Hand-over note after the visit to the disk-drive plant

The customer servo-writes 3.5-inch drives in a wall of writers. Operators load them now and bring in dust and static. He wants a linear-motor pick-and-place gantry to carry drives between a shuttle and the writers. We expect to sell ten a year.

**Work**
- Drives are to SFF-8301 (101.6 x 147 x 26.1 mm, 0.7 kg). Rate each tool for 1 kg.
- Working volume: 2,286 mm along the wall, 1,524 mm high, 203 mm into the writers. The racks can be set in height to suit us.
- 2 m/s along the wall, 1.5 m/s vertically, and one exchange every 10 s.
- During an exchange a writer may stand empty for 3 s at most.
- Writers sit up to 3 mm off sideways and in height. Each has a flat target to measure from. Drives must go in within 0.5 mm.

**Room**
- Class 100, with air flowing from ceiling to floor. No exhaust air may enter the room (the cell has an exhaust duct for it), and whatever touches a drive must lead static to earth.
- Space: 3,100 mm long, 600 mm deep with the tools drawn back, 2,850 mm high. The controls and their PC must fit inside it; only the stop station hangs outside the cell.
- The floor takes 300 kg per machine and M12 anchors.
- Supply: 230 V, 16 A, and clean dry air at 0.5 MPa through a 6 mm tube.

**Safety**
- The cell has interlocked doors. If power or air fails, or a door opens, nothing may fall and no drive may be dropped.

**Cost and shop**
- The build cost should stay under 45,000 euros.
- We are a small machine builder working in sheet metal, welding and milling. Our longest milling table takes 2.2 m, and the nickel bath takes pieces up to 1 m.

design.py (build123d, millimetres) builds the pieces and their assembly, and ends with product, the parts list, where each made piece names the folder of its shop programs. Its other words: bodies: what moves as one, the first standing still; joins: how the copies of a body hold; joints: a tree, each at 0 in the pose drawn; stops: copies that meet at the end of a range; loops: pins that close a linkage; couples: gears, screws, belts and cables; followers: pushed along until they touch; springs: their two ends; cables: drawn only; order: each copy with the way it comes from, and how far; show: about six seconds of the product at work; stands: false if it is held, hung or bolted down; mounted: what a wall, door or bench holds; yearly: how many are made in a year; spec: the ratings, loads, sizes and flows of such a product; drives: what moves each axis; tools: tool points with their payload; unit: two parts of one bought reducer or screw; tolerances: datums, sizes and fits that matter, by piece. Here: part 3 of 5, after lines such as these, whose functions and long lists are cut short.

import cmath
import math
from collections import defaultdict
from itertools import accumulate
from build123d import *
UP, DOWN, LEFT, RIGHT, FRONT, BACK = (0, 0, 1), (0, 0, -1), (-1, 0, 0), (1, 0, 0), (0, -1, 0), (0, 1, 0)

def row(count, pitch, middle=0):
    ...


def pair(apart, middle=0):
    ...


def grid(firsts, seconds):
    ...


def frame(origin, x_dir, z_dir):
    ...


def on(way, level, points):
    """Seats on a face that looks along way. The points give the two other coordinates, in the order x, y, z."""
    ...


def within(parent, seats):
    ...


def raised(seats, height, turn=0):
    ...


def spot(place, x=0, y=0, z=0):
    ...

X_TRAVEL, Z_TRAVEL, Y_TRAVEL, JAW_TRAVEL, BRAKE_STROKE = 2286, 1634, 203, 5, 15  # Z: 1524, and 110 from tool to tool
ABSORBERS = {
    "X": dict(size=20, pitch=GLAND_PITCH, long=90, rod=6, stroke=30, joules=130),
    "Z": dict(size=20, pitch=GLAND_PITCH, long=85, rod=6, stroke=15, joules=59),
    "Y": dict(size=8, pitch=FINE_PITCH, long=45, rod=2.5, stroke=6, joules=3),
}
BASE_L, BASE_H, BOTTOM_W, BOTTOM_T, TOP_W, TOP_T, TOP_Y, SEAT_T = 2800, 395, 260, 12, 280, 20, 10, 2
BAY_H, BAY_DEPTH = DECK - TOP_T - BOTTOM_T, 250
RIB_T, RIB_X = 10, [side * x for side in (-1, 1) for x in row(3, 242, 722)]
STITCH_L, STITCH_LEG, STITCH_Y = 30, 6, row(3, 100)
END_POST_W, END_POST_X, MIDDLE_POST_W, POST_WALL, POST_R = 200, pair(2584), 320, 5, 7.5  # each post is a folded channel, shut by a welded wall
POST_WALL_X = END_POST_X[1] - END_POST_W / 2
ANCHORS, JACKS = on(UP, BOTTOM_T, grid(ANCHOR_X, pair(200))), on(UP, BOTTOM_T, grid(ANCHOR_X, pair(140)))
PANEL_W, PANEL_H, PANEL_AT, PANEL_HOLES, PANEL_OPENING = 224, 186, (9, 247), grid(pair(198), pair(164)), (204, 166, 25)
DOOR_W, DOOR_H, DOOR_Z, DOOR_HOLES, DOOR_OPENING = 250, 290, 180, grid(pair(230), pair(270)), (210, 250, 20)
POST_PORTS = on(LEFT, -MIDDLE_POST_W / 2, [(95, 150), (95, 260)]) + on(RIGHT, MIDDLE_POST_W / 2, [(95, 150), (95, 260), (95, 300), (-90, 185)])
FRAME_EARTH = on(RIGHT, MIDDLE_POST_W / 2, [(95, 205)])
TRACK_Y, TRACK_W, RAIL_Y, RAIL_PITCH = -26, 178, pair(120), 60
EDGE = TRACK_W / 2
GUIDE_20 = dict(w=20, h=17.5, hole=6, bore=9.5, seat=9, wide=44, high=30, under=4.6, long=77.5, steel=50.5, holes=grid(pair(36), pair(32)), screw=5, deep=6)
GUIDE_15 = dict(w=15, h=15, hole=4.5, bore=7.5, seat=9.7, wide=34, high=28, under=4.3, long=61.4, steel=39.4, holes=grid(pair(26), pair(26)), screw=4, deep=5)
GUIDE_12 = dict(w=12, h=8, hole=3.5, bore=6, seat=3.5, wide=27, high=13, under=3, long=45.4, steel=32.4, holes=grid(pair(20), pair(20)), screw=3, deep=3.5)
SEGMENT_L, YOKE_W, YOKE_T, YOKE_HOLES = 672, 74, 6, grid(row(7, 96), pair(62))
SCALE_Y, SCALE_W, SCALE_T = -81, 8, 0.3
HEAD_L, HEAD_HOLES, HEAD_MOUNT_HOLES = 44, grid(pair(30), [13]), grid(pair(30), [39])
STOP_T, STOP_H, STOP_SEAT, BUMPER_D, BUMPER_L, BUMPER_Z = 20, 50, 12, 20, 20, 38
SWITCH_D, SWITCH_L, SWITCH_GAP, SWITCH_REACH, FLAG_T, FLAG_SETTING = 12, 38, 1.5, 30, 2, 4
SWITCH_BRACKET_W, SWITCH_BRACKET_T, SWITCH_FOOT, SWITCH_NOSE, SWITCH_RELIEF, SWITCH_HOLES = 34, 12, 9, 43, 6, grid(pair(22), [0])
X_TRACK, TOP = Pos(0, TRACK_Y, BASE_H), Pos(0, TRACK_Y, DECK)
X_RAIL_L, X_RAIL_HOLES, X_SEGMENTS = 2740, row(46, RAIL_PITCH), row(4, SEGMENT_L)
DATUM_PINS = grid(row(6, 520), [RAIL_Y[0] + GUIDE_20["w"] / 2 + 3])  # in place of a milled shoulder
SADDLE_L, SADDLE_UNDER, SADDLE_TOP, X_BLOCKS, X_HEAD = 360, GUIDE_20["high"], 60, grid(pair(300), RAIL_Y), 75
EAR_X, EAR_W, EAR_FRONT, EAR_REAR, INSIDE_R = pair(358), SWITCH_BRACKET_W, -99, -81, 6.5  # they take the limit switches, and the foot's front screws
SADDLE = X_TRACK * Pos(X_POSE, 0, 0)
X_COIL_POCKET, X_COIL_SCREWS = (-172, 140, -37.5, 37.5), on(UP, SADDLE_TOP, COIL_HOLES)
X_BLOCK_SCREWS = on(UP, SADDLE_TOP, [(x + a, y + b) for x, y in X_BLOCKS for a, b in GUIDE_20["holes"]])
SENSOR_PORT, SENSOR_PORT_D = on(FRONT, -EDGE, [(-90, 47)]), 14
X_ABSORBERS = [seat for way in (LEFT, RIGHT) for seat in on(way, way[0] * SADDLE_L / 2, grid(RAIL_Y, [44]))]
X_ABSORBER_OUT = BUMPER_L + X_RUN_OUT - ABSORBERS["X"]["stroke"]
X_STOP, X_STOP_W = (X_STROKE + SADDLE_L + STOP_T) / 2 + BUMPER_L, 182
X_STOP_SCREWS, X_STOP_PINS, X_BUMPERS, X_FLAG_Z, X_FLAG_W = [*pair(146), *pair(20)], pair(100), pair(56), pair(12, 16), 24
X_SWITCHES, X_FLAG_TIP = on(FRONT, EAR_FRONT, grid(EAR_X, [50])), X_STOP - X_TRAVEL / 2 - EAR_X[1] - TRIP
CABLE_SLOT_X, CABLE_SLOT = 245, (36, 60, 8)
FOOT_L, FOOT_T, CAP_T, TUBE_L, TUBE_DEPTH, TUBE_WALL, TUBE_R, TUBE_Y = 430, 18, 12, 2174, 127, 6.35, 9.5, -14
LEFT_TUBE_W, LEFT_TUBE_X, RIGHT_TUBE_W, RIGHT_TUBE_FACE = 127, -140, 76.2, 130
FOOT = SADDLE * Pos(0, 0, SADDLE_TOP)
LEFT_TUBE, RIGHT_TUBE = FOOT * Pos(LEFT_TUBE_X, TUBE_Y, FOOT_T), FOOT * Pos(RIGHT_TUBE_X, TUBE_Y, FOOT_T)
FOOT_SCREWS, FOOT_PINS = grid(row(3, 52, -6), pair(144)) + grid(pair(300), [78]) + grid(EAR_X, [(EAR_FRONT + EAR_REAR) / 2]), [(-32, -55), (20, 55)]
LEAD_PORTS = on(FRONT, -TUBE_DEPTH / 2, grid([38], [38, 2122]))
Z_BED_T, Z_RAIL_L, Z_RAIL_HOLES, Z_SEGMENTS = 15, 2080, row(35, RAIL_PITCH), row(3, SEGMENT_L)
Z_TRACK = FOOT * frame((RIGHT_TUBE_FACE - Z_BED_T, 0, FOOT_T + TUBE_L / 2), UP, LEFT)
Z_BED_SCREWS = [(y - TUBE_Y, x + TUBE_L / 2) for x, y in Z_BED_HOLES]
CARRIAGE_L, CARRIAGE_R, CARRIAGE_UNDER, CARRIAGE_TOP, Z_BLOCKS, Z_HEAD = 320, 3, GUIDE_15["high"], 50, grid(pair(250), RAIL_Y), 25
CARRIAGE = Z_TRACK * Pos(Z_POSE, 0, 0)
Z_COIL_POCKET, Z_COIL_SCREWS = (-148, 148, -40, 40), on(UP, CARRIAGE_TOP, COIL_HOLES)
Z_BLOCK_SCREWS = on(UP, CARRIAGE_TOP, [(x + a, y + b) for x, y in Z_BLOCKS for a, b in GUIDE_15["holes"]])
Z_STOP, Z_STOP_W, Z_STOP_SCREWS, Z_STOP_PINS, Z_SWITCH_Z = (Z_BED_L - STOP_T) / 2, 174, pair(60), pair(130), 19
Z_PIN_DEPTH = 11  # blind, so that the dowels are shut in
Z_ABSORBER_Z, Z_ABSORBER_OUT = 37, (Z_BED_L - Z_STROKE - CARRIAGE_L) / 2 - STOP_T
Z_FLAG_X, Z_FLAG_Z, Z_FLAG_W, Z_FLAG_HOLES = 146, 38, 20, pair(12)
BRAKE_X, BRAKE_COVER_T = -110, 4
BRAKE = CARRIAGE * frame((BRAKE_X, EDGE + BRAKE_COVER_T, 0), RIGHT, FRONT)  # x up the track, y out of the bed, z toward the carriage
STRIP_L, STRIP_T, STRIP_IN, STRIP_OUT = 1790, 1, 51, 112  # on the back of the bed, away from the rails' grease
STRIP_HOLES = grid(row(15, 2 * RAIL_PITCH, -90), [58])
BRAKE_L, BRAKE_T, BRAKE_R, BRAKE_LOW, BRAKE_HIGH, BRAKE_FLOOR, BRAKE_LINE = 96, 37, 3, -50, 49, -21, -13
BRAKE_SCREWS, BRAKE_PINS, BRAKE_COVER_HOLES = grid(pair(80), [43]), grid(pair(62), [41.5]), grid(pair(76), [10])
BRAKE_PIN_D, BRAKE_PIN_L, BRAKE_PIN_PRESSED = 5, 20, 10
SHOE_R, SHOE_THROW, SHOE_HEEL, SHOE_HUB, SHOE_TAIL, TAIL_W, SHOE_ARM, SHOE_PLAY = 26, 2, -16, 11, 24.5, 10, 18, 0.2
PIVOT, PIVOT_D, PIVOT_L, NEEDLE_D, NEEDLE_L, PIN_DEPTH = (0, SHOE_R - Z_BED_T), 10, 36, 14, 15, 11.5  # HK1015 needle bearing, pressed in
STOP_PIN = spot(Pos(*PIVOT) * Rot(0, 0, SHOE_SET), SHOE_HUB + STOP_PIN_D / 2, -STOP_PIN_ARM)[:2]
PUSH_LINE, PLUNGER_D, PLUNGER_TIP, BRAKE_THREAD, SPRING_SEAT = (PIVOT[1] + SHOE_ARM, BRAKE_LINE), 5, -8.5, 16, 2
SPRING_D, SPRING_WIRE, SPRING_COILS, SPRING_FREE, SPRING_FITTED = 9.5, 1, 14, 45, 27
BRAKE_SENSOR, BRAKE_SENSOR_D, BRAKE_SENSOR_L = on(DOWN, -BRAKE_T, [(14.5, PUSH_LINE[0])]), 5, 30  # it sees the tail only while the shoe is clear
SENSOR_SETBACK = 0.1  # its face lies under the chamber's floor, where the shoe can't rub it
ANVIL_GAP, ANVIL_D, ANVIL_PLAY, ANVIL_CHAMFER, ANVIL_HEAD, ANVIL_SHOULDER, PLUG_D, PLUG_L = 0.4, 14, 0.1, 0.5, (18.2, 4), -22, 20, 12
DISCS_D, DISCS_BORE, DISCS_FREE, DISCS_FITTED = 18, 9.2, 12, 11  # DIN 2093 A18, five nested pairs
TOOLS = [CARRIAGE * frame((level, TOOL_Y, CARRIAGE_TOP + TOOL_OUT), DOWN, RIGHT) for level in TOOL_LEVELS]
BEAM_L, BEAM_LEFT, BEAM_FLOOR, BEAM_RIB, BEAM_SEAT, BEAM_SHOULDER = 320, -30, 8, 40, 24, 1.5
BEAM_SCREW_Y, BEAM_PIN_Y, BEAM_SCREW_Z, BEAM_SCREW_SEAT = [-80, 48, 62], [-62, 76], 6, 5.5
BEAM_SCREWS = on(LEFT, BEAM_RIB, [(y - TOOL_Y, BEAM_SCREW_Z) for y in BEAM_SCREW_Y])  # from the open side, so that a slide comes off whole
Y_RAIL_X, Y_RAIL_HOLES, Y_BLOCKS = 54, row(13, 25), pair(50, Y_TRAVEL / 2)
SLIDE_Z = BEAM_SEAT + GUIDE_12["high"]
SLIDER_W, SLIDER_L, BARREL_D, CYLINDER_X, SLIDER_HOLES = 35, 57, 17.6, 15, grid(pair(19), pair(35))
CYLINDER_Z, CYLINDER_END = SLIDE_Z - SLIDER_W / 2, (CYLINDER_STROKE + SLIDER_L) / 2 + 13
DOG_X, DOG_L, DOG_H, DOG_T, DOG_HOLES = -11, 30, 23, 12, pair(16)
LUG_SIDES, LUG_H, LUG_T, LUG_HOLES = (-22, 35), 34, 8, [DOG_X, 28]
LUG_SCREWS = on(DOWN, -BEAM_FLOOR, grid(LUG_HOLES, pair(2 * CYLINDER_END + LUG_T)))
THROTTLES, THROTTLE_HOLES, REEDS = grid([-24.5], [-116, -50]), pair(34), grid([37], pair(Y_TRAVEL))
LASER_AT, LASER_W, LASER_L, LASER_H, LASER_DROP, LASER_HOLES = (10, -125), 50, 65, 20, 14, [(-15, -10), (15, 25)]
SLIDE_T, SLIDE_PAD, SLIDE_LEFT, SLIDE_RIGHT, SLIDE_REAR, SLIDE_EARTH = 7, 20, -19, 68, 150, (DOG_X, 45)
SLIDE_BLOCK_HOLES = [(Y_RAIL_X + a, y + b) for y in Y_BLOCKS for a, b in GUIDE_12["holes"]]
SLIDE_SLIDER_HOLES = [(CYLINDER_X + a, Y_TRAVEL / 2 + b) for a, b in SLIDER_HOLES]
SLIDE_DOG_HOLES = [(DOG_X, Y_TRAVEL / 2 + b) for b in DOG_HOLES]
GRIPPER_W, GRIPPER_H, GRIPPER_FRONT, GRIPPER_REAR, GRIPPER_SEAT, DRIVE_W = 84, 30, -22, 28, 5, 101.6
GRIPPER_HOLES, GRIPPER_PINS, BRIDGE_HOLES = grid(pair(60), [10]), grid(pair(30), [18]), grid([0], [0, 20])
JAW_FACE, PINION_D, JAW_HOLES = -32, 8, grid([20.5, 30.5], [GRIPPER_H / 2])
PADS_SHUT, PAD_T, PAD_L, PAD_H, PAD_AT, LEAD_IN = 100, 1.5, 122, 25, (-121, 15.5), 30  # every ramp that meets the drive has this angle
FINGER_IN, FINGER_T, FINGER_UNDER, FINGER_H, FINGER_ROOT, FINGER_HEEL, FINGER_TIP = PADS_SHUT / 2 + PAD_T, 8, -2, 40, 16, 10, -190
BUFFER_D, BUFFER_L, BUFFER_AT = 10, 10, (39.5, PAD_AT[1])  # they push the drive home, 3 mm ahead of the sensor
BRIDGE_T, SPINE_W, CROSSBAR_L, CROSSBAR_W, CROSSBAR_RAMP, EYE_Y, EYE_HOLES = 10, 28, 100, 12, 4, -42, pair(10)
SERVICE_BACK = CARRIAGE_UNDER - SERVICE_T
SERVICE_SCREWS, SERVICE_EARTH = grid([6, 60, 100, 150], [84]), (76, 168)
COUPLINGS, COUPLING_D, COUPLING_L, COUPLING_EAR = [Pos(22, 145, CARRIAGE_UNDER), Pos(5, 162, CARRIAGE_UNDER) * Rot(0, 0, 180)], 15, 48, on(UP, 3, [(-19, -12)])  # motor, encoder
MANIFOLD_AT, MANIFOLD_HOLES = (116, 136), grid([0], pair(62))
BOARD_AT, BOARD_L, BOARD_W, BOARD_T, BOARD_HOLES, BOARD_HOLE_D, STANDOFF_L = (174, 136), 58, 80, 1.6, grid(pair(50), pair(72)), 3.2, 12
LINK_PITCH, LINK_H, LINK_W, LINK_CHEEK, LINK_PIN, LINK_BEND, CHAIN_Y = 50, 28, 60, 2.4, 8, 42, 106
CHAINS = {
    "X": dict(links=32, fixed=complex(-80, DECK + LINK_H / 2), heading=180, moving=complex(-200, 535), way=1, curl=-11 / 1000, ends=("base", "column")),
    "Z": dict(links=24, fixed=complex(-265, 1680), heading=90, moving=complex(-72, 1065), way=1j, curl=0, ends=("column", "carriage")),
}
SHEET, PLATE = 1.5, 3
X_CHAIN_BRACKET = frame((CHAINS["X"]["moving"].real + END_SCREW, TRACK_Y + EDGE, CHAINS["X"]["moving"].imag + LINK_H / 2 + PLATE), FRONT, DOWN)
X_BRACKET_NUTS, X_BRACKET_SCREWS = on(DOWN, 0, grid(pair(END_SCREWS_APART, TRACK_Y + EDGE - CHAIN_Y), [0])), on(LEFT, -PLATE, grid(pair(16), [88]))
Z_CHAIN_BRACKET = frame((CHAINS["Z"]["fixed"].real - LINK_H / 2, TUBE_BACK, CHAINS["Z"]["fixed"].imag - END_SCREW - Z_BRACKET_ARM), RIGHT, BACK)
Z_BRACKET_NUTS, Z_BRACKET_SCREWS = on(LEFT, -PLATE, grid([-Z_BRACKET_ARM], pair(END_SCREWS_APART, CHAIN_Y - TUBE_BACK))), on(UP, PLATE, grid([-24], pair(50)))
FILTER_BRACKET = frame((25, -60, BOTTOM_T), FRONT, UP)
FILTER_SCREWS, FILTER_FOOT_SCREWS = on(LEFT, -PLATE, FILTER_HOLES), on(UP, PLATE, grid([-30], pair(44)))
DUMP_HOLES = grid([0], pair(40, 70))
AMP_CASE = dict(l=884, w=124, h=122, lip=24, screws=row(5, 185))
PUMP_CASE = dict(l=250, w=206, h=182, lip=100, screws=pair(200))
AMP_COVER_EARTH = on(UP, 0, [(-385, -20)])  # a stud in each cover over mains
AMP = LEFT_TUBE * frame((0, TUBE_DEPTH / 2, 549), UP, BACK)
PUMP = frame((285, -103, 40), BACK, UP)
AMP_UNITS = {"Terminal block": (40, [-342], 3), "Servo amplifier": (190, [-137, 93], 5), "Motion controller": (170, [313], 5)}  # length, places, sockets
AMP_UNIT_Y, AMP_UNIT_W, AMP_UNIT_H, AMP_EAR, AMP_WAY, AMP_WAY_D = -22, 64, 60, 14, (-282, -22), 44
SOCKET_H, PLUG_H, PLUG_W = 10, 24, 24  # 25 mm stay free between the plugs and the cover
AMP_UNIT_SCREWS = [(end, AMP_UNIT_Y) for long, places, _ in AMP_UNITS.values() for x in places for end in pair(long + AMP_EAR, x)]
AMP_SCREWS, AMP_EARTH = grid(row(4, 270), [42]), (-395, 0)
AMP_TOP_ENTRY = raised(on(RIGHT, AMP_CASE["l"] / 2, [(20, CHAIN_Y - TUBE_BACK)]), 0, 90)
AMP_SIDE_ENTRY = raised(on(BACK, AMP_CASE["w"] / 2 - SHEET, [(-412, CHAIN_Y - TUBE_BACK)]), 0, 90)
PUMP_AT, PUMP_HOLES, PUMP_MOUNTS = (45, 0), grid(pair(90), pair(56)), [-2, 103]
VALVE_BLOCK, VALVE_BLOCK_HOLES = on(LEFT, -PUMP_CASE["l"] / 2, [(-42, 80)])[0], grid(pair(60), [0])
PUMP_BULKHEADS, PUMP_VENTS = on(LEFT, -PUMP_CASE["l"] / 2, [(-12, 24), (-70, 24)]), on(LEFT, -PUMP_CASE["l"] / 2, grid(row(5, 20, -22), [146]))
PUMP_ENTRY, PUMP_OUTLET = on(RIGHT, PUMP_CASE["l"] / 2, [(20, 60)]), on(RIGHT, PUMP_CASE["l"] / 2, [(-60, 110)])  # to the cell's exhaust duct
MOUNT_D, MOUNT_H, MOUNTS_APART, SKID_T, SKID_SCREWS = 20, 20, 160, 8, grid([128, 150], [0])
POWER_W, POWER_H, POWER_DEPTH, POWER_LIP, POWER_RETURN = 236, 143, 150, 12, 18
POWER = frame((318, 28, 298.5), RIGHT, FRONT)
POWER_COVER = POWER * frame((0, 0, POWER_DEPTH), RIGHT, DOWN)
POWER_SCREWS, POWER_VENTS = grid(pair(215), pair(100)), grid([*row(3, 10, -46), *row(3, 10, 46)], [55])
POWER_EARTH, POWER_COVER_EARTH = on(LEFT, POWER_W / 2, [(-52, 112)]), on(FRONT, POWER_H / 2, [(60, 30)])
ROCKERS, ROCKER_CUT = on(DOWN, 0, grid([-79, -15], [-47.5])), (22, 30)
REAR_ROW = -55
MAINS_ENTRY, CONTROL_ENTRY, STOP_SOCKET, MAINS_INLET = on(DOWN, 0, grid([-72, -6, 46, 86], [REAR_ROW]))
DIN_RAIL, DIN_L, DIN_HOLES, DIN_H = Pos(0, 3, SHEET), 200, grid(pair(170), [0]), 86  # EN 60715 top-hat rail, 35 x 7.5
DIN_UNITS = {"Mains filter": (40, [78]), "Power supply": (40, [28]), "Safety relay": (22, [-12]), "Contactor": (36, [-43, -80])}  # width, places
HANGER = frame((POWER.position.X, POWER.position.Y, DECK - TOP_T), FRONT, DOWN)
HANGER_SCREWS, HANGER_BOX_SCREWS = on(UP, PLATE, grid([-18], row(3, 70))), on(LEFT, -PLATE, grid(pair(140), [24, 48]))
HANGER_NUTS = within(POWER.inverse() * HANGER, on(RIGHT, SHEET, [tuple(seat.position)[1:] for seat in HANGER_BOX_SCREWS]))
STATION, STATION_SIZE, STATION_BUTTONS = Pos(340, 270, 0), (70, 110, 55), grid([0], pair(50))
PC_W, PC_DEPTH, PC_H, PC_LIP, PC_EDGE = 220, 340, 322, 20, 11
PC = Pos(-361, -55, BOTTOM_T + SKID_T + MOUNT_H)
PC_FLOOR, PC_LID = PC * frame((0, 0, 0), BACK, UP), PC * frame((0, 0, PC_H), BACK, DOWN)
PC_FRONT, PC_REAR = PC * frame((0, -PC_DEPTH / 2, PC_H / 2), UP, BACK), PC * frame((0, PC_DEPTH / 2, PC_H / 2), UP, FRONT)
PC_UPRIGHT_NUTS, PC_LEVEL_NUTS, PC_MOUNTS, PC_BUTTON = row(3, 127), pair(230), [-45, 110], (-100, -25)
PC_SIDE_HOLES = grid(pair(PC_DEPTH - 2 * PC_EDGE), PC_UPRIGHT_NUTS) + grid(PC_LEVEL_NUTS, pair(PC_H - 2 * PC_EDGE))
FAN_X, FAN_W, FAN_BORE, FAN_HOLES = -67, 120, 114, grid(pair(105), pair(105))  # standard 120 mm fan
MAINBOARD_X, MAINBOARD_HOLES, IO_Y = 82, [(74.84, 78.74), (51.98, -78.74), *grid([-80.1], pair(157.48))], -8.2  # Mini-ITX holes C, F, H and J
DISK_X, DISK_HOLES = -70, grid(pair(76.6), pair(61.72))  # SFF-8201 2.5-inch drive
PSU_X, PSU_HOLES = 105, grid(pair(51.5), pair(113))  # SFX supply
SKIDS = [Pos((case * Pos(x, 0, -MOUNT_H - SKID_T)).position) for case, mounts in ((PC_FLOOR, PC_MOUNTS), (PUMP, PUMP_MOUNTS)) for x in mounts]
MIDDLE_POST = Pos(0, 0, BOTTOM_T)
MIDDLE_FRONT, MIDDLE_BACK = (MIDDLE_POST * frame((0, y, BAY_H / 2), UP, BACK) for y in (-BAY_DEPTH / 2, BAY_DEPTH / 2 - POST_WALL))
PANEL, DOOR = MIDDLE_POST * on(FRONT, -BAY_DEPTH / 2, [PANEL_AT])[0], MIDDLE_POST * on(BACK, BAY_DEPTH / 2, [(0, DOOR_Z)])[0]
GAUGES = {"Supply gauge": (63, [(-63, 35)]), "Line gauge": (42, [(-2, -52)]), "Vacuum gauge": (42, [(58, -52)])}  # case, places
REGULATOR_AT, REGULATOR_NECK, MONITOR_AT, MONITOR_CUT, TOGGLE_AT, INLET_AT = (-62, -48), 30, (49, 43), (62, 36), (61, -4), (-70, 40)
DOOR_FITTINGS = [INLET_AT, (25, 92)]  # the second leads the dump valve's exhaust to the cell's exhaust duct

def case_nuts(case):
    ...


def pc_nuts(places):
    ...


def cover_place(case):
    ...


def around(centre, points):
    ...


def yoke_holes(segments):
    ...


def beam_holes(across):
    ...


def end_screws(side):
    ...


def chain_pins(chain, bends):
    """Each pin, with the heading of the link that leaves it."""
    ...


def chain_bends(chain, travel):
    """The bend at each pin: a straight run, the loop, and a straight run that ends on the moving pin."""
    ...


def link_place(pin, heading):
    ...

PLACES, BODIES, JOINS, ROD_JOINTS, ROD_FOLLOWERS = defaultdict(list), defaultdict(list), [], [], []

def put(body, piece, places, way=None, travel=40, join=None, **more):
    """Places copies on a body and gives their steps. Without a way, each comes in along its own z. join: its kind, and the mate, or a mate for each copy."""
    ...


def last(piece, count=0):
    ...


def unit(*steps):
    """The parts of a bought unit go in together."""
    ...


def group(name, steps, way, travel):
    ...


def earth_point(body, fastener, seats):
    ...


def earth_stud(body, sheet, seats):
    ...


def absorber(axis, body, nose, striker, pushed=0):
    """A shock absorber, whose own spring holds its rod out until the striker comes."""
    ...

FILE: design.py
def weldment():
    steps, middle, uprights = put("base", "Bottom plate", [Location()]), BOTTOM_T + BAY_H / 2, []
    posts = [("End", *(frame((way[0] * -x, 0, middle), (0, 0, -way[0]), way) for x in (POST_WALL_X + END_POST_W, POST_WALL_X + POST_WALL))) for way in (RIGHT, LEFT)]
    for name, channel_place, wall_place in [*posts, ("Middle", MIDDLE_FRONT, MIDDLE_BACK)]:
        post = put("base", f"{name} post", [channel_place]) + put("base", f"{name} post wall", [wall_place], join=("weld", last(f"{name} post")))  # TIG, ground flush
        steps += group(last(f"{name} post").lower(), post, UP, 40)
        uprights += [last(f"{name} post"), last(f"{name} post wall")]
    steps += put("base", "Rib", [frame((x - RIB_T / 2, 0, BOTTOM_T), BACK, RIGHT) for x in RIB_X], UP)
    steps += put("base", "Top plate", [TOP])
    for upright in uprights + last("Rib", len(RIB_X)):  # TIG stitch welds; only the beads on the bottom plate are drawn
        JOINS.extend([upright, plate, "weld"] for plate in ("Bottom plate-1", "Top plate-1"))
    feet = [(rib, x + side * RIB_T / 2, side) for rib, x in zip(last("Rib", len(RIB_X)), RIB_X) for side in (-1, 1)]
    for upright, x, side in feet + [("End post wall-1", -POST_WALL_X, 1), ("End post wall-2", POST_WALL_X, -1)]:
        steps += put("base", "Weld stitch", raised(on(UP, BOTTOM_T, grid([x], STITCH_Y)), 0, 180 * (side < 0)), join=("weld", upright))
    steps += put("base", "Set screw M12x12", JACKS)
    return steps + put("base", "Track seat", [X_TRACK], join=("glue", "Top plate-1"), in_place="poured")


def track(axis, body, bed, origin, guide, holes, screw, head):
    steps = put(body, f"{axis} rail", within(origin, on(UP, 0, grid([0], RAIL_Y))))
    steps += put(body, screw, within(origin, on(UP, guide["seat"], grid(holes, RAIL_Y))))
    return steps + put(body, f"{axis} scale", [origin * Pos(head, SCALE_Y, 0)], join=("glue", bed))


def magnets(axis, body, origin, segments, screw):
    """The segment at the end where the coil enters is laid last, once all four blocks are on their rails and past it."""
    steps = []
    for place in within(origin, on(UP, 0, grid(segments, [0]))):
        steps += unit(put(body, f"{axis} magnet yoke", [place]), put(body, f"{axis} magnet row", [place]))
    return steps + put(body, screw, within(origin, on(UP, YOKE_T, yoke_holes(segments))))


def running_gear(axis, body, origin, blocks, under):
    """The coil and the ball blocks, set under a saddle or carriage."""
    steps = unit(*[put(body, f"{axis} coil {part}", [origin], under) for part in ("core", "windings", "potting")])
    return steps + put(body, f"{axis} block", [origin * Pos(x, y, 0) * Rot(0, 0, 180 * (x < 0)) for x, y in blocks], under)


def read_head(body, origin, head, under):
    mount = origin * on(FRONT, -EDGE, [(head, 0)])[0]
    steps = put(body, "Head mount", [mount])
    steps += put(body, "Button screw M4x10", within(mount, on(UP, PLATE, HEAD_MOUNT_HOLES)))
    steps += put(body, "Read head", [origin * Pos(head, 0, 0)], under)
    return steps + put(body, "Button screw M3x8", within(mount, on(UP, PLATE, HEAD_HOLES)))


def limit_switch(bracket, turn, flag):
    """flag: where the flag's outer face passes, from the bracket's foot."""
    seat = within(bracket, on(UP, 0, [(0, -SWITCH_REACH)]))
    steps = put("column", "Switch bracket", [bracket])
    steps += put("column", "Cap screw M4x20", within(bracket, on(UP, SWITCH_BRACKET_T, SWITCH_HOLES)))
    steps += put("column", "Limit switch", raised(seat, flag + SWITCH_GAP))
    steps += put("column", "Thin nut M12", raised(seat, SWITCH_BRACKET_T))
    return steps + put("column", "Switch plug", raised(seat, flag + SWITCH_GAP + SWITCH_L, turn))


def x_axis():
    steps = put("base", "Dowel 6x16", within(X_TRACK, on(UP, -12, DATUM_PINS)), join=("press", "Top plate-1"))
    steps += track("X", "base", "Track seat-1", X_TRACK, GUIDE_20, X_RAIL_HOLES, "Cap screw M5x25", X_HEAD)
    steps += magnets("X", "base", X_TRACK, X_SEGMENTS[1:], "Cap screw M4x16")
    saddle = put("column", "Saddle", [SADDLE]) + running_gear("X", "column", SADDLE, X_BLOCKS, DOWN) + read_head("column", SADDLE, X_HEAD, DOWN)
    saddle += put("column", "Cap screw M5x20", within(SADDLE, raised(X_COIL_SCREWS, -6)))
    saddle += put("column", "Cap screw M5x25", within(SADDLE, raised(X_BLOCK_SCREWS, -10)))
    saddle += put("column", "Dowel 8x24", within(SADDLE, on(UP, SADDLE_TOP - 14, FOOT_PINS)), join=("press", "Saddle-1"))
    saddle += put("column", "Sleeve grommet", within(SADDLE, SENSOR_PORT), join=("press", "Saddle-1"))
    for seat in X_ABSORBERS:
        saddle += absorber("X", "column", SADDLE * seat * Pos(0, 0, X_ABSORBER_OUT), f"X stop bar-{1 + (seat.position.X > 0)}")
    saddle += put("column", "Absorber nut", within(SADDLE, X_ABSORBERS), travel=60)
    for bracket, turn in zip(within(SADDLE, X_SWITCHES), (0, 180)):
        saddle += limit_switch(bracket, turn, X_STOP_W / 2 + FLAG_T + EAR_FRONT)
    steps += group("saddle", saddle, LEFT, 1500) + magnets("X", "base", X_TRACK, X_SEGMENTS[:1], "Cap screw M4x16")
    for x in pair(2 * X_STOP):
        bar, inward = X_TRACK * Pos(x, 0, 0), RIGHT if x < 0 else LEFT
        steps += put("base", "Dowel 6x20", within(bar, on(UP, -12, grid([0], X_STOP_PINS))), join=("press", "Top plate-1"))
        steps += put("base", "X stop bar", [bar])
        steps += put("base", "Cap screw M8x55", within(bar, on(UP, STOP_H - STOP_SEAT, grid([0], X_STOP_SCREWS))), travel=80)
        steps += put("base", "Bumper", within(bar, on(inward, inward[0] * STOP_T / 2, grid(X_BUMPERS, [BUMPER_Z]))))
        steps += put("base", "X flag", within(bar, raised(on(FRONT, -X_STOP_W / 2, [(0, sum(X_FLAG_Z) / 2)]), 0, 180 * (x > 0))))
        steps += put("base", "Button screw M4x8", within(bar, on(FRONT, -X_STOP_W / 2 - FLAG_T, grid([0], X_FLAG_Z))))
    return steps


def y_axis(n, origin):
    def at(*seats):
        return within(origin, on(*seats))

    slide, cylinder = f"slide {n}", origin * Pos(CYLINDER_X, 0, CYLINDER_Z)
    steps = put("carriage", "Y beam", [origin])
    steps += put("carriage", "Y rail", [origin * Pos(Y_RAIL_X, 0, BEAM_SEAT) * Rot(0, 0, 90)])
    steps += put("carriage", "Cap screw M3x10", at(UP, BEAM_SEAT + GUIDE_12["seat"], grid([Y_RAIL_X], Y_RAIL_HOLES)))
    steps += put("carriage", "Reed switch", at(UP, 0, REEDS))
    steps += put("carriage", "Button screw M3x12", at(UP, 6, REEDS))
    steps += put("carriage", "Flow control", at(UP, 0, THROTTLES))
    steps += put("carriage", "Cap screw M3x10", at(UP, 3, [(x, y + b) for x, y in THROTTLES for b in THROTTLE_HOLES]))
    steps += put(slide, "Y block", raised(at(UP, BEAM_SEAT, grid([Y_RAIL_X], Y_BLOCKS)), 0, 90), BACK, 120)
    actuator = unit(put("carriage", "Y cylinder", [cylinder * Rot(90, 0, 0)]), put(slide, "Y slider", [cylinder * Pos(0, Y_TRAVEL / 2, 0)]))
    for way, pushed in ((FRONT, 0), (BACK, ABSORBERS["Y"]["stroke"])):
        outside = way[1] * (CYLINDER_END + LUG_T)
        actuator += put("carriage", "Cylinder lug", at(FRONT, way[1] * (CYLINDER_END + LUG_T / 2) + LUG_T / 2, [(0, 0)]), way)
        actuator += put("carriage", "Thin nut M10", at(way, outside, [(CYLINDER_X, CYLINDER_Z)]))
        nose = at((0, -way[1], 0), way[1] * (Y_TRAVEL + DOG_L) / 2, [(DOG_X, CYLINDER_Z)])[0]
        actuator += absorber("Y", "carriage", nose, f"Stop dog-{n}", pushed) + put("carriage", "Thin nut M8", at(way, outside, [(DOG_X, CYLINDER_Z)]))
    steps += group(f"actuator {n}", actuator, UP, 50)
    steps += put("carriage", "Cap screw M4x12", within(origin, raised(LUG_SCREWS, -4.5)))
    plate = put(slide, "Y slide", [origin * Pos(0, 0, SLIDE_Z)])
    plate += put(slide, "Stop dog", [origin * frame((DOG_X - DOG_T / 2, Y_TRAVEL / 2, SLIDE_Z), BACK, RIGHT)], DOWN)
    plate += put(slide, "Cap screw M4x16", at(UP, SLIDE_Z + SLIDE_T, SLIDE_DOG_HOLES))
    steps += group(slide, plate + earth_point(slide, "Earth screw", at(UP, SLIDE_Z + SLIDE_T, [SLIDE_EARTH])), UP, 50)
    steps += put(slide, "Cap screw M3x10", at(UP, SLIDE_Z + SLIDE_T, SLIDE_BLOCK_HOLES))
    steps += put(slide, "Cap screw M4x12", at(UP, SLIDE_Z + SLIDE_T, SLIDE_SLIDER_HOLES))
    return steps + end_effector(n, origin * Pos(0, 0, SLIDE_Z + SLIDE_PAD))


def end_effector(n, origin):
    def at(*seats):
        return within(origin, on(*seats))

    slide, jaw = f"slide {n}", origin * Pos(0, 0, GRIPPER_H / 2)
    steps = put(slide, "Dowel 4x14", at(UP, -8, GRIPPER_PINS), join=("press", last("Y slide")))
    pinion = put(f"pinion {n}", "Gripper pinion", at(FRONT, GRIPPER_FRONT + 9, [(0, GRIPPER_H / 2)]))
    steps += unit(put(slide, "Gripper body", [origin]), pinion, put(f"right jaw {n}", "Gripper jaw", [jaw]), put(f"left jaw {n}", "Gripper jaw", [jaw * Rot(0, 180, 0)]))
    steps += put(slide, "Cap screw M4x35", at(UP, GRIPPER_H - GRIPPER_SEAT, GRIPPER_HOLES))
    for hand, side, inward in (("Right", 1, LEFT), ("Left", -1, RIGHT)):
        body = f"{hand.lower()} jaw {n}"
        steps += put(body, f"{hand} finger", [origin], FRONT)
        steps += put(body, "Cap screw M4x16", at(FRONT, JAW_FACE - FINGER_HEEL, [(side * x, z) for x, z in JAW_HOLES]))
        steps += put(body, "Push buffer", at(FRONT, JAW_FACE - FINGER_HEEL, [(side * BUFFER_AT[0], BUFFER_AT[1])]))
        steps += put(body, "Finger pad", at(inward, side * FINGER_IN, [PAD_AT]), join=("glue", last(f"{hand} finger")))
    steps += put(slide, "Gripper bridge", at(UP, GRIPPER_H, [(0, 0)]))
    steps += put(slide, "Cap screw M4x12", at(UP, GRIPPER_H + BRIDGE_T - 4.5, BRIDGE_HOLES))
    steps += put(slide, "Drive sensor", at(UP, GRIPPER_H, [(0, EYE_Y)]), DOWN, 20)
    return steps + put(slide, "Cap screw M3x10", at(UP, GRIPPER_H + BRIDGE_T - 4.5, grid(EYE_HOLES, [EYE_Y])))


SPRING = BRAKE * on(RIGHT, SHOE_HUB - SPRING_SEAT, [PUSH_LINE])[0]


def brake():
    def at(*seats):
        return within(BRAKE, on(*seats))

    cylinder, anvil = at(LEFT, -BRAKE_L / 2, [PUSH_LINE]), at(BACK, ANVIL_SHOULDER, [(-SHOE_THROW, BRAKE_LINE)])
    discs, shoe = raised(anvil, -ANVIL_HEAD[1] - DISCS_FITTED), at(UP, BRAKE_FLOOR + SHOE_PLAY, [PIVOT])
    steps = put("carriage", "Brake body", [BRAKE])
    steps += put("carriage", "Brake pivot", at(UP, BRAKE_FLOOR - PIN_DEPTH, [PIVOT]), join=("press", "Brake body-1"))
    steps += put("carriage", "Dowel 8x24", at(UP, BRAKE_FLOOR - PIN_DEPTH, [STOP_PIN]), join=("press", "Brake body-1"))
    steps += put("carriage", "Brake anvil", anvil, RIGHT) + put("carriage", "Disc springs", discs, RIGHT)
    steps += put("carriage", "Spring plug", [discs[0] * frame((0, 0, -PLUG_L), RIGHT, DOWN)])  # two thirds of a turn past touch, with thread locker
    steps += group("shoe", put("brake shoe", "Brake shoe", shoe) + put("brake shoe", "Needle bearing", shoe, BACK, join=("press", "Brake shoe-1")), FRONT, 40)
    steps += put("carriage", "Brake spring", [SPRING], travel=50)
    steps += put("carriage", "Set screw M12x12", raised([SPRING], SPRING_FITTED + 12))
    steps += unit(put("carriage", "Brake cylinder", cylinder, travel=50), put("brake plunger", "Brake plunger", cylinder))
    steps += put("carriage", "Brake sensor", within(BRAKE, raised(BRAKE_SENSOR, SENSOR_SETBACK - BRAKE_T - BRAKE_FLOOR))) + put("carriage", "Thin nut M5", within(BRAKE, BRAKE_SENSOR))
    steps += put("carriage", "Brake cover", [BRAKE]) + put("carriage", "Button screw M4x10", at(UP, BRAKE_COVER_T, BRAKE_COVER_HOLES))
    pins = put("carriage", "Dowel 5x20", at(DOWN, BRAKE_COVER_T + BRAKE_PIN_PRESSED, BRAKE_PINS), join=("press", "Z carriage-1"))
    return pins + group("brake", steps, BACK, 50) + put("carriage", "Cap screw M5x55", at(DOWN, -BRAKE_T, BRAKE_SCREWS), travel=70)


def chain_end(axis, side, screw):
    chain = CHAINS[axis]
    place = link_place(chain["fixed"], chain["heading"]) if side < 0 else link_place(chain["moving"], chain["heading"] - 180)
    body = chain["ends"][side > 0]
    return put(body, "Chain fixed end" if side < 0 else "Chain moving end", [place], BACK, 80) + put(body, screw, within(place, end_screws(side)), travel=25)

def carriage():
    def at(*seats):
        return within(CARRIAGE, on(*seats))

    steps = put("carriage", "Z carriage", [CARRIAGE]) + running_gear("Z", "carriage", CARRIAGE, Z_BLOCKS, RIGHT)
    steps += put("carriage", "Cap screw M5x10", within(CARRIAGE, raised(Z_COIL_SCREWS, -5.5)))
    steps += put("carriage", "Cap screw M4x20", within(CARRIAGE, raised(Z_BLOCK_SCREWS, -6)))
    for x in pair(2 * Z_FLAG_X):
        steps += put("carriage", "Z flag", at(FRONT, -EDGE, [(x, Z_FLAG_Z)]) if x > 0 else raised(at(BACK, -EDGE - FLAG_T, [(x, Z_FLAG_Z)]), 0, 180), FRONT)
        steps += put("carriage", "Button screw M3x8", at(FRONT, -EDGE - FLAG_T, [(x + a, Z_FLAG_Z) for a in Z_FLAG_HOLES]))
    steps += put("carriage", "Dowel 4x14", at(UP, CARRIAGE_TOP - 8, beam_holes(BEAM_PIN_Y)), join=("press", "Z carriage-1"))
    for n, origin in enumerate(TOOLS, 1):
        steps += group(f"Y axis {n}", y_axis(n, origin), LEFT, 40)
        steps += put("carriage", "Cap screw M5x35", within(origin, raised(BEAM_SCREWS, -BEAM_SCREW_SEAT)), travel=120)
    laser = TOOLS[0] * Pos(*LASER_AT, -BEAM_FLOOR - LASER_DROP - LASER_H)
    steps += put("carriage", "Laser mount", raised([laser], LASER_H), DOWN) + put("carriage", "Laser sensor", [laser], DOWN)
    steps += put("carriage", "Cap screw M4x40", within(laser, on(DOWN, 0, LASER_HOLES)), travel=50)
    steps += read_head("carriage", CARRIAGE, Z_HEAD, RIGHT) + brake()
    steps += put("carriage", "Service plate", at(UP, SERVICE_BACK, [(0, 0)]), RIGHT)
    steps += put("carriage", "Standoff", at(DOWN, CARRIAGE_UNDER, around(BOARD_AT, BOARD_HOLES)), LEFT, 20, join=("press", "Service plate-1"))
    steps += put("carriage", "Cap screw M4x12", at(DOWN, SERVICE_BACK, SERVICE_SCREWS))
    steps += put("carriage", "Lead coupling", within(CARRIAGE, COUPLINGS), BACK, 70)
    steps += put("carriage", "Button screw M4x8", [CARRIAGE * place * COUPLING_EAR[0] for place in COUPLINGS], travel=12)
    steps += put("carriage", "Valve manifold", at(DOWN, SERVICE_BACK, [MANIFOLD_AT]))
    steps += put("carriage", "Cap screw M4x16", at(DOWN, SERVICE_BACK - 11, around(MANIFOLD_AT, MANIFOLD_HOLES)))
    steps += put("carriage", "Carriage board", at(DOWN, CARRIAGE_UNDER - STANDOFF_L, [BOARD_AT]))
    steps += put("carriage", "Button screw M3x6", at(DOWN, CARRIAGE_UNDER - STANDOFF_L - BOARD_T, around(BOARD_AT, BOARD_HOLES)))
    return steps + chain_end("Z", 1, "Button screw M4x8") + earth_point("carriage", "Earth screw", at(DOWN, SERVICE_BACK, [SERVICE_EARTH]))


def z_axis():
    steps = put("column", "Z bed", [Z_TRACK])
    steps += track("Z", "column", "Z bed-1", Z_TRACK, GUIDE_15, Z_RAIL_HOLES, "Cap screw M4x20", Z_HEAD)
    steps += magnets("Z", "column", Z_TRACK, Z_SEGMENTS[:-1], "Cap screw M4x16")
    steps += put("column", "Brake strip", within(Z_TRACK, on(UP, -Z_BED_T - STRIP_T, [(0, 0)])), RIGHT)
    steps += put("column", "Button screw M4x10", within(Z_TRACK, on(DOWN, -Z_BED_T - STRIP_T, STRIP_HOLES)))
    steps += group("carriage", carriage(), UP, 1960) + magnets("Z", "column", Z_TRACK, Z_SEGMENTS[-1:], "Cap screw M4x16")
    for x in pair(2 * Z_STOP):
        bar, inward = Z_TRACK * Pos(x, 0, 0), RIGHT if x < 0 else LEFT
        seat = within(bar, on(inward, inward[0] * STOP_T / 2, [(0, Z_ABSORBER_Z)]))
        steps += put("column", "Dowel 6x20", within(bar, on(UP, -Z_PIN_DEPTH, grid([0], Z_STOP_PINS))), join=("press", "Z bed-1"))
        steps += put("column", "Z stop bar", [bar])
        steps += put("column", "Cap screw M8x50", within(bar, on(UP, STOP_H - STOP_SEAT, grid([0], Z_STOP_SCREWS))), travel=70)
        steps += absorber("Z", "column", raised(seat, Z_ABSORBER_OUT)[0], "Z carriage-1") + put("column", "Absorber nut", seat, travel=90)
        steps += limit_switch(bar * raised(on(FRONT, -Z_STOP_W / 2, [(0, Z_SWITCH_Z)]), 0, 90 * inward[0])[0], 90, EDGE + FLAG_T - Z_STOP_W / 2)
    return steps


def column():
    steps = put("column", "Column foot", [FOOT])
    steps += put("column", "Left tube", [LEFT_TUBE]) + put("column", "Right tube", [RIGHT_TUBE])
    steps += put("column", "Column cap", raised([FOOT], FOOT_T + TUBE_L))
    # TIG, right through the wall, under a 4 mm fillet whose toes are needle-peened
    JOINS.extend([tube, plate, "weld"] for tube, plate in grid(["Left tube-1", "Right tube-1"], ["Column foot-1", "Column cap-1"]))
    steps += group("Z axis", z_axis(), BACK, 300)
    steps += put("column", "Cap screw M8x20", within(RIGHT_TUBE, on(RIGHT, TUBE_WALL - RIGHT_TUBE_W / 2, Z_BED_SCREWS)), travel=100)
    steps += put("column", "Blanking plug", within(RIGHT_TUBE, on(RIGHT, RIGHT_TUBE_W / 2, Z_BED_SCREWS)), join=("snap", "Right tube-1"))
    steps += put("column", "Tube grommet", within(LEFT_TUBE, LEAD_PORTS), join=("snap", "Left tube-1"))
    steps += put("column", "Duct grommet", within(AMP, on(UP, 0, [AMP_WAY])), join=("snap", "Left tube-1"))
    steps = group("column", steps, UP, 40)
    for side in (-1, 1):
        steps += put("column", "Cap screw M8x30", within(FOOT, on(UP, FOOT_T, [hole for hole in FOOT_SCREWS if hole[1] * side > 0])))
    return steps


def open_case(body, name, case, origin):
    steps = put(body, f"{name} tray", [origin])
    return steps + put(body, "Clinch nut M3", within(origin, case_nuts(case)), travel=10, join=("press", f"{name} tray-1"))


def close_case(body, name, case, origin, way, earth=()):
    lid = origin * cover_place(case)
    steps = put(body, f"{name} cover", [lid], way, 200)
    if earth:
        steps = group(f"{name.lower()} cover", steps + earth_stud(body, f"{name} cover-1", within(lid, earth)), way, 200)
    return steps + put(body, "Button screw M3x6", [origin * nut * frame((0, 0, -2 * SHEET), RIGHT, DOWN) for nut in case_nuts(case)], travel=12)


def amplifier_box():
    steps = group("amplifier tray", open_case("column", "Amplifier", AMP_CASE, AMP), BACK, 40)
    steps += put("column", "Button screw M4x8", within(AMP, on(UP, SHEET, AMP_SCREWS)))
    steps += earth_point("column", "Earth screw", within(AMP, on(UP, SHEET, [AMP_EARTH])))
    steps += put("column", "Cable entry", within(AMP, AMP_TOP_ENTRY + AMP_SIDE_ENTRY), join=("snap", "Amplifier tray-1"))
    for name, (_, places, _) in AMP_UNITS.items():
        steps += put("column", name, within(AMP, on(UP, SHEET, grid(places, [AMP_UNIT_Y]))), travel=130)
    steps += put("column", "Cap screw M4x10", within(AMP, on(UP, SHEET + 3, AMP_UNIT_SCREWS)))
    return steps + close_case("column", "Amplifier", AMP_CASE, AMP, BACK, AMP_COVER_EARTH)


def power_box():
    def at(seats):
        return within(POWER, seats)

    rail, pressed = POWER * DIN_RAIL, ("press", "Power tray-1")
    box = put("base", "Power tray", [POWER]) + put("base", "Clinch nut M3", at(on(DOWN, POWER_DEPTH - 2 * SHEET, POWER_SCREWS)), join=pressed)
    box += put("base", "Clinch nut M4", at(HANGER_NUTS) + within(rail, on(DOWN, -SHEET, DIN_HOLES)), join=pressed)
    box += earth_stud("base", "Power tray-1", at(POWER_EARTH))
    box += put("base", "DIN rail", [rail]) + put("base", "Button screw M4x6", within(rail, on(UP, 1, DIN_HOLES)))
    box += put("base", "Cable entry", at([MAINS_ENTRY, CONTROL_ENTRY]), join=("snap", "Power tray-1"))
    for name, seat in (("Mains inlet", MAINS_INLET), ("Stop circuit socket", STOP_SOCKET)):
        box += put("base", name, at([seat])) + put("base", "Lock nut M16", at([seat * frame((0, 0, -SHEET), RIGHT, DOWN)]))
    for name, (_, places) in DIN_UNITS.items():
        box += put("base", name, within(rail, on(UP, 0, grid(places, [0]))), travel=POWER_DEPTH, join=("snap", "DIN rail-1"))
    lid = put("base", "Power cover", [POWER_COVER]) + earth_stud("base", "Power cover-1", within(POWER_COVER, POWER_COVER_EARTH))
    lid += put("base", "Rocker switch", within(POWER_COVER, ROCKERS), join=("snap", "Power cover-1"))
    box += group("power cover", lid, FRONT, POWER_DEPTH + 10) + put("base", "Button screw M3x6", at(on(UP, POWER_DEPTH, POWER_SCREWS)))
    steps = put("base", "Power hanger", [HANGER]) + put("base", "Cap screw M5x12", within(HANGER, HANGER_SCREWS))
    steps += group("power box", box, FRONT, 200) + put("base", "Button screw M4x8", within(HANGER, HANGER_BOX_SCREWS))
    return steps + put("base", "Switch plug", at(raised([STOP_SOCKET], 14, -90)))


def stop_station():
    stop, reset = within(STATION, on(UP, STATION_SIZE[2], STATION_BUTTONS))
    return unit(put("base", "Stop station", [STATION]), put("base", "Stop button", [stop]), put("base", "Reset button", [reset]))


def on_skids(name, steps, floor, mounts, skids):
    """Stands a case's floor on four rubber mounts and two skids, which are screwed down beside it."""
    feet = put("base", "Case skid", skids) + put("base", "Rubber mount", within(floor, on(UP, -MOUNT_H, grid(mounts, pair(MOUNTS_APART)))))
    screws = put("base", "Button screw M6x8", within(floor, on(UP, SHEET, grid(mounts, pair(MOUNTS_APART)))))
    whole = group(name, feet + steps[:1] + screws + steps[1:], FRONT, 300)
    return whole + put("base", "Cap screw M6x18", [seat for skid in skids for seat in within(skid, on(UP, SKID_T, SKID_SCREWS))])


def pc():
    def panel(name, place, nuts):
        return put("base", name, [place]) + put("base", "Clinch nut M3", within(place, pc_nuts(nuts)), travel=8, join=("press", f"{name}-1"))

    steps = panel("PC floor", PC_FLOOR, PC_LEVEL_NUTS)
    board, disk, supply, fan = PC_FLOOR * Pos(MAINBOARD_X, 0, 0), PC_FLOOR * Pos(DISK_X, 0, 0), PC_REAR * Pos(PSU_X, 0, 0), PC_FRONT * Pos(FAN_X, 0, 0)
    steps += put("base", "Standoff", within(board, on(UP, 0, MAINBOARD_HOLES)), DOWN, 15, join=("press", "PC floor-1"))
    steps += put("base", "PC mainboard", raised([board], STANDOFF_L)) + put("base", "Button screw M3x6", within(board, on(UP, STANDOFF_L + BOARD_T, MAINBOARD_HOLES)))
    steps += put("base", "PC disk", raised([disk], SHEET)) + put("base", "Button screw M3x6", within(disk, on(DOWN, 0, DISK_HOLES)), travel=12)
    rear = panel("PC rear", PC_REAR, PC_UPRIGHT_NUTS) + put("base", "PC supply", raised([supply], SHEET))
    rear += put("base", "Button screw M3x6", within(supply, on(DOWN, 0, PSU_HOLES)))
    front = panel("PC front", PC_FRONT, PC_UPRIGHT_NUTS) + put("base", "Fan", raised([fan], SHEET)) + put("base", "Fan filter", [fan * Rot(180, 0, 90)])
    front += put("base", "Button screw M4x16", within(fan, on(DOWN, -6, FAN_HOLES)))
    lid = panel("PC lid", PC_LID, PC_LEVEL_NUTS) + put("base", "PC button", within(PC_LID, on(DOWN, 0, [PC_BUTTON])))
    lid += put("base", "Thin nut M12", within(PC_LID, on(UP, SHEET, [PC_BUTTON])))
    steps += group("PC rear", rear, BACK, 120) + group("PC front", front, FRONT, 60) + group("PC lid", lid, UP, 60)
    for way in (LEFT, RIGHT):
        side = PC * on(way, way[0] * (PC_W / 2 - SHEET), [(0, PC_H / 2)])[0]
        steps += put("base", "PC side", [side]) + put("base", "Button screw M3x6", within(side, on(UP, SHEET, PC_SIDE_HOLES)))
    return on_skids("PC", steps, PC_FLOOR, PC_MOUNTS, SKIDS[:2])


def bulkheads(seats, wall):
    return put("base", "Bulkhead fitting", seats) + put("base", "Thin nut M12", [seat * frame((0, 0, -wall), RIGHT, DOWN) for seat in seats], travel=20)


def scavenge_unit():
    """Draws the actuators' exhaust out of the clean zone."""
    steps = open_case("base", "Pump", PUMP_CASE, PUMP)
    steps += put("base", "Vacuum valves", [PUMP * VALVE_BLOCK]) + put("base", "Button screw M4x8", within(PUMP * VALVE_BLOCK, on(DOWN, -SHEET, VALVE_BLOCK_HOLES)))
    steps += bulkheads(within(PUMP, PUMP_BULKHEADS + PUMP_OUTLET), SHEET)
    steps += put("base", "Vacuum pump", within(PUMP, on(UP, SHEET, [PUMP_AT])), travel=190)
    steps += put("base", "Button screw M4x8", within(PUMP, on(DOWN, 0, around(PUMP_AT, PUMP_HOLES))), travel=12)
    steps += put("base", "Cable entry", within(PUMP, PUMP_ENTRY), join=("snap", "Pump tray-1"))
    return on_skids("scavenge unit", steps + close_case("base", "Pump", PUMP_CASE, PUMP, UP), PUMP, PUMP_MOUNTS, SKIDS[2:])


def air_supply():
    def at(points, level=PLATE):
        return within(PANEL, on(UP, level, points))

    steps = put("base", "Grommet", within(MIDDLE_POST, POST_PORTS), travel=20, join=("snap", "Middle post-1"))
    steps += earth_point("base", "Earth screw", within(MIDDLE_POST, FRAME_EARTH))
    filters = put("base", "Filter bracket", [FILTER_BRACKET])
    for name, way, screws_at in (("Dump valve", BACK, on(RIGHT, 0, DUMP_HOLES)), ("Air filter", FRONT, FILTER_SCREWS)):
        filters += put("base", name, [FILTER_BRACKET], way) + put("base", "Cap screw M4x10", within(FILTER_BRACKET, screws_at))
    steps += [{"group": "filter", "steps": filters}, {"put": ["@filter"], "path": [(0, 0, 80), (0, 240, 0)]}]
    steps += put("base", "Cap screw M5x12", within(FILTER_BRACKET, FILTER_FOOT_SCREWS), path=[(0, 0, 100), (0, 220, 0)])
    panel = put("base", "Gauge panel", [PANEL])
    for name, (_, places) in GAUGES.items():
        for place in places:
            panel += unit(*[put("base", name + part, at([place])) for part in ("", " dial", " needle")])
            JOINS.extend([[last(f"{name} dial"), last(name), "press"], [last(f"{name} needle"), last(name), "press"]])
        panel += put("base", f"{name} ring", within(PANEL, on(DOWN, 0, places)))
    panel += put("base", "Regulator", at([REGULATOR_AT], 0), BACK) + put("base", "Regulator ring", at([REGULATOR_AT]))
    panel += put("base", "Shut-off valve", at([TOGGLE_AT], 0), BACK) + put("base", "Thin nut M12", at([TOGGLE_AT]))
    panel += put("base", "Pressure monitor", at([MONITOR_AT]), join=("snap", "Gauge panel-1"))
    steps += group("gauge panel", panel, FRONT, 60) + put("base", "Button screw M4x10", at(PANEL_HOLES))
    door = put("base", "Post door", [DOOR]) + bulkheads(within(DOOR, on(UP, PLATE, DOOR_FITTINGS)), PLATE)
    return steps + group("post door", door, BACK, 40) + put("base", "Button screw M4x10", within(DOOR, on(UP, PLATE, DOOR_HOLES)))


def energy_chains():
    steps = chain_end("X", -1, "Button screw M4x10")
    for axis, side, place, nuts, screws in (("X", 1, X_CHAIN_BRACKET, X_BRACKET_NUTS, X_BRACKET_SCREWS), ("Z", -1, Z_CHAIN_BRACKET, Z_BRACKET_NUTS, Z_BRACKET_SCREWS)):
        bracket = put("column", f"{axis} chain bracket", [place])
        bracket += put("column", "Clinch nut M4", within(place, nuts), join=("press", f"{axis} chain bracket-1"))
        steps += group(f"{axis} chain bracket", bracket + chain_end(axis, side, "Button screw M4x10"), BACK, 120)
        steps += put("column", "Cap screw M4x10", within(place, screws))
    for axis, chain in CHAINS.items():
        for k, (pin, heading) in enumerate(chain_pins(chain, chain_bends(chain, 0))[:-1], 1):
            steps += put(f"{axis} link {k}", "Chain link", [link_place(pin, heading)], in_place="opened")
    return steps


ORDER = weldment() + x_axis() + power_box() + air_supply() + pc() + scavenge_unit() + column() + amplifier_box() + energy_chains() + stop_station()


# ---------------------------------------------------------------- cables and air lines

LANES = {"exhaust": (84.5, 6), "air": (91, 6), "earth": (96.5, 4), "safe": (101, 4), "control": (107, 7), "power": (119, 8), "signal": (127, 5)}  # y and diameter in both chains
DARK, GREY, ORANGE, YELLOW, GREEN, BLUE, PALE = (f"{colour} plastic" for colour in ("black", "grey", "#d9701e", "#f0c850", "#4f9a3a", "#3f6fc0", "#e3d6d6"))


def run(body, *corners, origin=Location(), radius=26):
    """Straight runs on one body, with a bend at each corner."""
    points, through = [Vector(spot(origin, *corner)) for corner in corners], []
    for k, (a, b) in enumerate(zip(points, points[1:])):
        way, bent = (b - a).normalized(), (k > 0, k < len(points) - 2)
        trim = min(radius, (b - a).length / max(sum(bent), 1))
        start, end = a + way * trim * bent[0], b - way * trim * bent[1]
        through += [[body, tuple(point), tuple(way)] for point in ([start, end] if (end - start).length > 2 else [end if bent[0] else start])]
    return through


def cable(d, finish, *runs):
    return {"d": d, "finish": finish, "through": [point for part in runs for point in part]}


def chained(axis, lane, finish, before, after):
    """A line that lies in its own lane of a chain."""
    chain, (y, d) = CHAINS[axis], LANES[lane]
    links = [link_place(*pin) for pin in chain_pins(chain, chain_bends(chain, 0))[:-1]]
    inside = [[f"{axis} link {k}", spot(link, LINK_PITCH / 2, 0, CHAIN_Y - y), tuple(Plane(link).x_dir)] for k, link in enumerate(links, 1)]
    return cable(d, finish, before, inside, after)


def over_x(lane, finish, source, sink):
    """From the base, up through the top plate's slot and along the chain, into the side of the amplifier box."""
    y, fixed, moving = LANES[lane][0], CHAINS["X"]["fixed"], CHAINS["X"]["moving"]
    before = run("base", *source, (CABLE_SLOT_X + 5, y, 340), (CABLE_SLOT_X + 5, y, fixed.imag), (fixed.real + 20, y, fixed.imag))
    entry = spot(AMP * AMP_SIDE_ENTRY[0])[2]
    return chained("X", lane, finish, before, run("column", (moving.real + 20, y, moving.imag), (-120, y, moving.imag), (-120, y, entry), *in_amp(*sink)))


def over_z(lane, finish, source, sink):
    y, fixed = LANES[lane][0], CHAINS["Z"]["fixed"]
    before = run("column", *in_amp(*source), (fixed.real, y, fixed.imag - 20))
    return chained("Z", lane, finish, before, run("carriage", (95, y - TRACK_Y, 42), *sink, origin=CARRIAGE, radius=24))


def in_amp(*corners):
    return [spot(AMP, *corner) for corner in corners]


def in_power(*corners):
    return [spot(POWER, *corner) for corner in corners]


def from_plug(name, copy, socket, lane, rise=0):
    """The way out of a plug in the amplifier box, sideways to a lane."""
    long, places, sockets = AMP_UNITS[name]
    x, z = row(sockets, long / sockets, places[copy])[socket], SHEET + AMP_UNIT_H + SOCKET_H + PLUG_H / 2 + 2
    return [(x, AMP_UNIT_Y + PLUG_W / 2, z), (x, lane, z + rise)]


def from_terminal(x, side, z, out=14):
    """The way out of a terminal in the top (side 1) or the bottom (-1) of a unit on the DIN rail."""
    y = DIN_RAIL.position.Y + side * DIN_H / 2
    return [(x, y, z), (x, y + side * out, z)]


def out_of_power(x, z, entry, out=15):
    """From a bottom terminal, through a cable entry and clear of the box."""
    start = from_terminal(x, -1, z, out)
    return in_power(*start, (entry, start[1][1], 22), (entry, start[1][1], -25))


def power_lines():
    def wire(*corners, d=4, finish=DARK):
        return cable(d, finish, run("base", *corners, origin=POWER, radius=14))

    def jumper(first, second, side, z):
        return wire(*from_terminal(first, side, z), *from_terminal(second, side, z)[::-1])

    stud, plug = (110, -52, 112), spot(POWER * STOP_SOCKET, 0, 0, 27)
    return [
        wire((86, REAR_ROW, 8), (86, REAR_ROW - 4, 130), (86, 20, 130), (20, 40, 130), (12, 40, 104), (-9.5, 40, 104), (-9.5, 40, 114), d=5),  # inlet to main breaker
        wire((-9.5, 55, 114), (-9.5, 55, 100), *from_terminal(86, 1, 60)[::-1]),  # on to the filter
        jumper(70, 38, -1, 62),  # filter to 24 V supply
        wire(*from_terminal(70, 1, 45, 19), (-73.5, 65, 45), (-73.5, 55, 95), (-73.5, 55, 114)),  # filter to the drives' breaker
        wire((-84.5, 40, 114), (-84.5, 40, 92), (-34, 60, 88), *from_terminal(-34, 1, 58)[::-1]),  # on to the first contactor
        wire(*from_terminal(-52, -1, 58), (-105, -54, 58), (-105, 60, 58), *from_terminal(-89, 1, 58)[::-1]),  # contactors in series
        jumper(20, -8, 1, 70),  # 24 V to safety relay
        jumper(-16, -50, 1, 30),  # its delayed contacts to the contactors' coils
        jumper(-8, -72, 1, 18),
        wire((46, REAR_ROW, 10), (46, REAR_ROW, 78), *from_terminal(-8, -1, 78)[::-1], d=5, finish=YELLOW),  # stop circuit to safety relay
        cable(6, YELLOW, run("base", (plug[0], plug[1], plug[2] - 30), (plug[0], plug[1], 60), (plug[0], 150, 40), spot(STATION, 0, -STATION_SIZE[1] / 2 - 50, 27.5), spot(STATION, 0, -STATION_SIZE[1] / 2 - 20, 27.5))),
        wire((90, REAR_ROW, 8), (98, REAR_ROW, 40), (98, -52, 112), stud, finish=GREEN),  # inlet to earth stud
        cable(4, GREEN, run("base", stud, (86, -46, 112), (14, -46, 112), (14, 0, 130), (60, 0, 120), (60, -63, 120), origin=POWER)),  # on to the cover, with a loop of slack
        cable(4, GREEN, run("base", *in_power(stud, (80, -64, 100), (-56, -64, 100), (-56, -60, 22), (-56, -60, -25)), (215, 95, 217), (163, 95, 217))),  # and to the base frame
    ]


def base_lines():
    return [
        cable(7, DARK, run("base", *out_of_power(86, 45, -66), (252, 95, 162), (-215, 95, 162), (-215, 145, 240), (-331, 145, 306), (-331, 107, 306))),  # PC mains
        cable(5, GREY, run("base", *out_of_power(30, 30, 12), (330, 70, 100), (265, 70, 100), (265, 5, 100), (280, -4, 90))),  # pump
        cable(4, GREY, run("base", *out_of_power(24, 40, 5), (323, 140, 243), (200, 140, 270), (200, 98, 275), (70, 98, 275), (70, -60, 302), (70, -98, 302))),  # pressure sensor
        cable(4, YELLOW, run("base", *out_of_power(-4, 30, -1), (317, 146, 243), (205, 146, 262), (205, 93, 268), (25, 93, 268), (25, -39, 200), (25, -39, 138))),  # dump valve
        cable(4, DARK, run("base", (80, -98, 295), (80, -60, 295), (120, -90, 200), (176, -90, 200), (176, -240, 192), (290, -284, 150), (302, -284, 138), (302, -266, 138), radius=14)),  # vacuum valves
        cable(8, DARK, run("base", (-361, 13, 306), (-361, -37, 306), (-361, -37, 84))),  # PC supply to its board
        cable(3, DARK, run("base", (-361, -198, 134), (-361, -170, 134), (-400, -52, 100), (-400, -52, 54))),  # fan
        cable(4, DARK, run("base", (-361, -100, 51), (-361, -100, 85), (-340, -52, 85), (-340, -52, 54))),  # disk
        cable(3, DARK, run("base", (-386, -155, 348), (-386, -155, 280), (-420, -52, 150), (-420, -52, 54))),  # PC button
        cable(6, BLUE, run("base", (-70, 114, 152), (-70, 40, 152), (74, -30, 255), (74, -95, 255))),  # air inlet to shut-off valve
        cable(6, BLUE, run("base", (66, -95, 255), (66, -50, 255), (105, -60, 200), (105, -80, 149), (70, -80, 149))),  # to filter
        cable(6, BLUE, run("base", (-20, -80, 149), (-53, -95, 149), (-53, -95, 191))),  # to regulator
        cable(6, BLUE, run("base", (-62, -80, 202), (-62, -39, 202), (-62, -39, 82), (10, -39, 82))),  # to dump valve
        cable(6, PALE, run("base", (25, -17, 42), (25, 30, 42), (25, 70, 100), (25, 114, 100))),  # dump valve's exhaust, to the duct
        cable(4, BLUE, run("base", (0, -80, 164), (0, -80, 182), (-20, -45, 190), (-54, -45, 294), (-54, -92, 294), radius=14)),  # gauges and sensor
        cable(4, BLUE, run("base", (-42, -80, 202), (-42, -60, 202), (7, -60, 207), (7, -92, 207))),
        cable(4, BLUE, run("base", (-42, -80, 222), (-42, -55, 222), (45, -55, 302), (45, -98, 302))),
        cable(4, PALE, run("base", (67, -92, 207), (67, -70, 207), (120, -90, 194), (176, -90, 194), (176, -240, 135), (260, -280, 85), (327, -288, 102), (327, -266, 102), radius=14)),  # vacuum gauge
        cable(6, PALE, run("base", (352, -266, 138), (352, -286, 138), (400, -270, 160), (425, -262, 100), (385, -262, 60), (355, -262, 64), (355, -240, 64))),  # valves to pump
        cable(6, PALE, run("base", (355, -214, 64), (355, -170, 64), (300, -150, 120), (300, -110, 120))),
        cable(6, PALE, run("base", (317, -88, 120), (345, -88, 120), (345, -45, 150), (345, 8, 150))),  # pump to outlet
        cable(6, PALE, run("base", (297, -240, 64), (297, -288, 64), (302, -288, 102), (302, -266, 102))),  # exhaust to valves
    ]
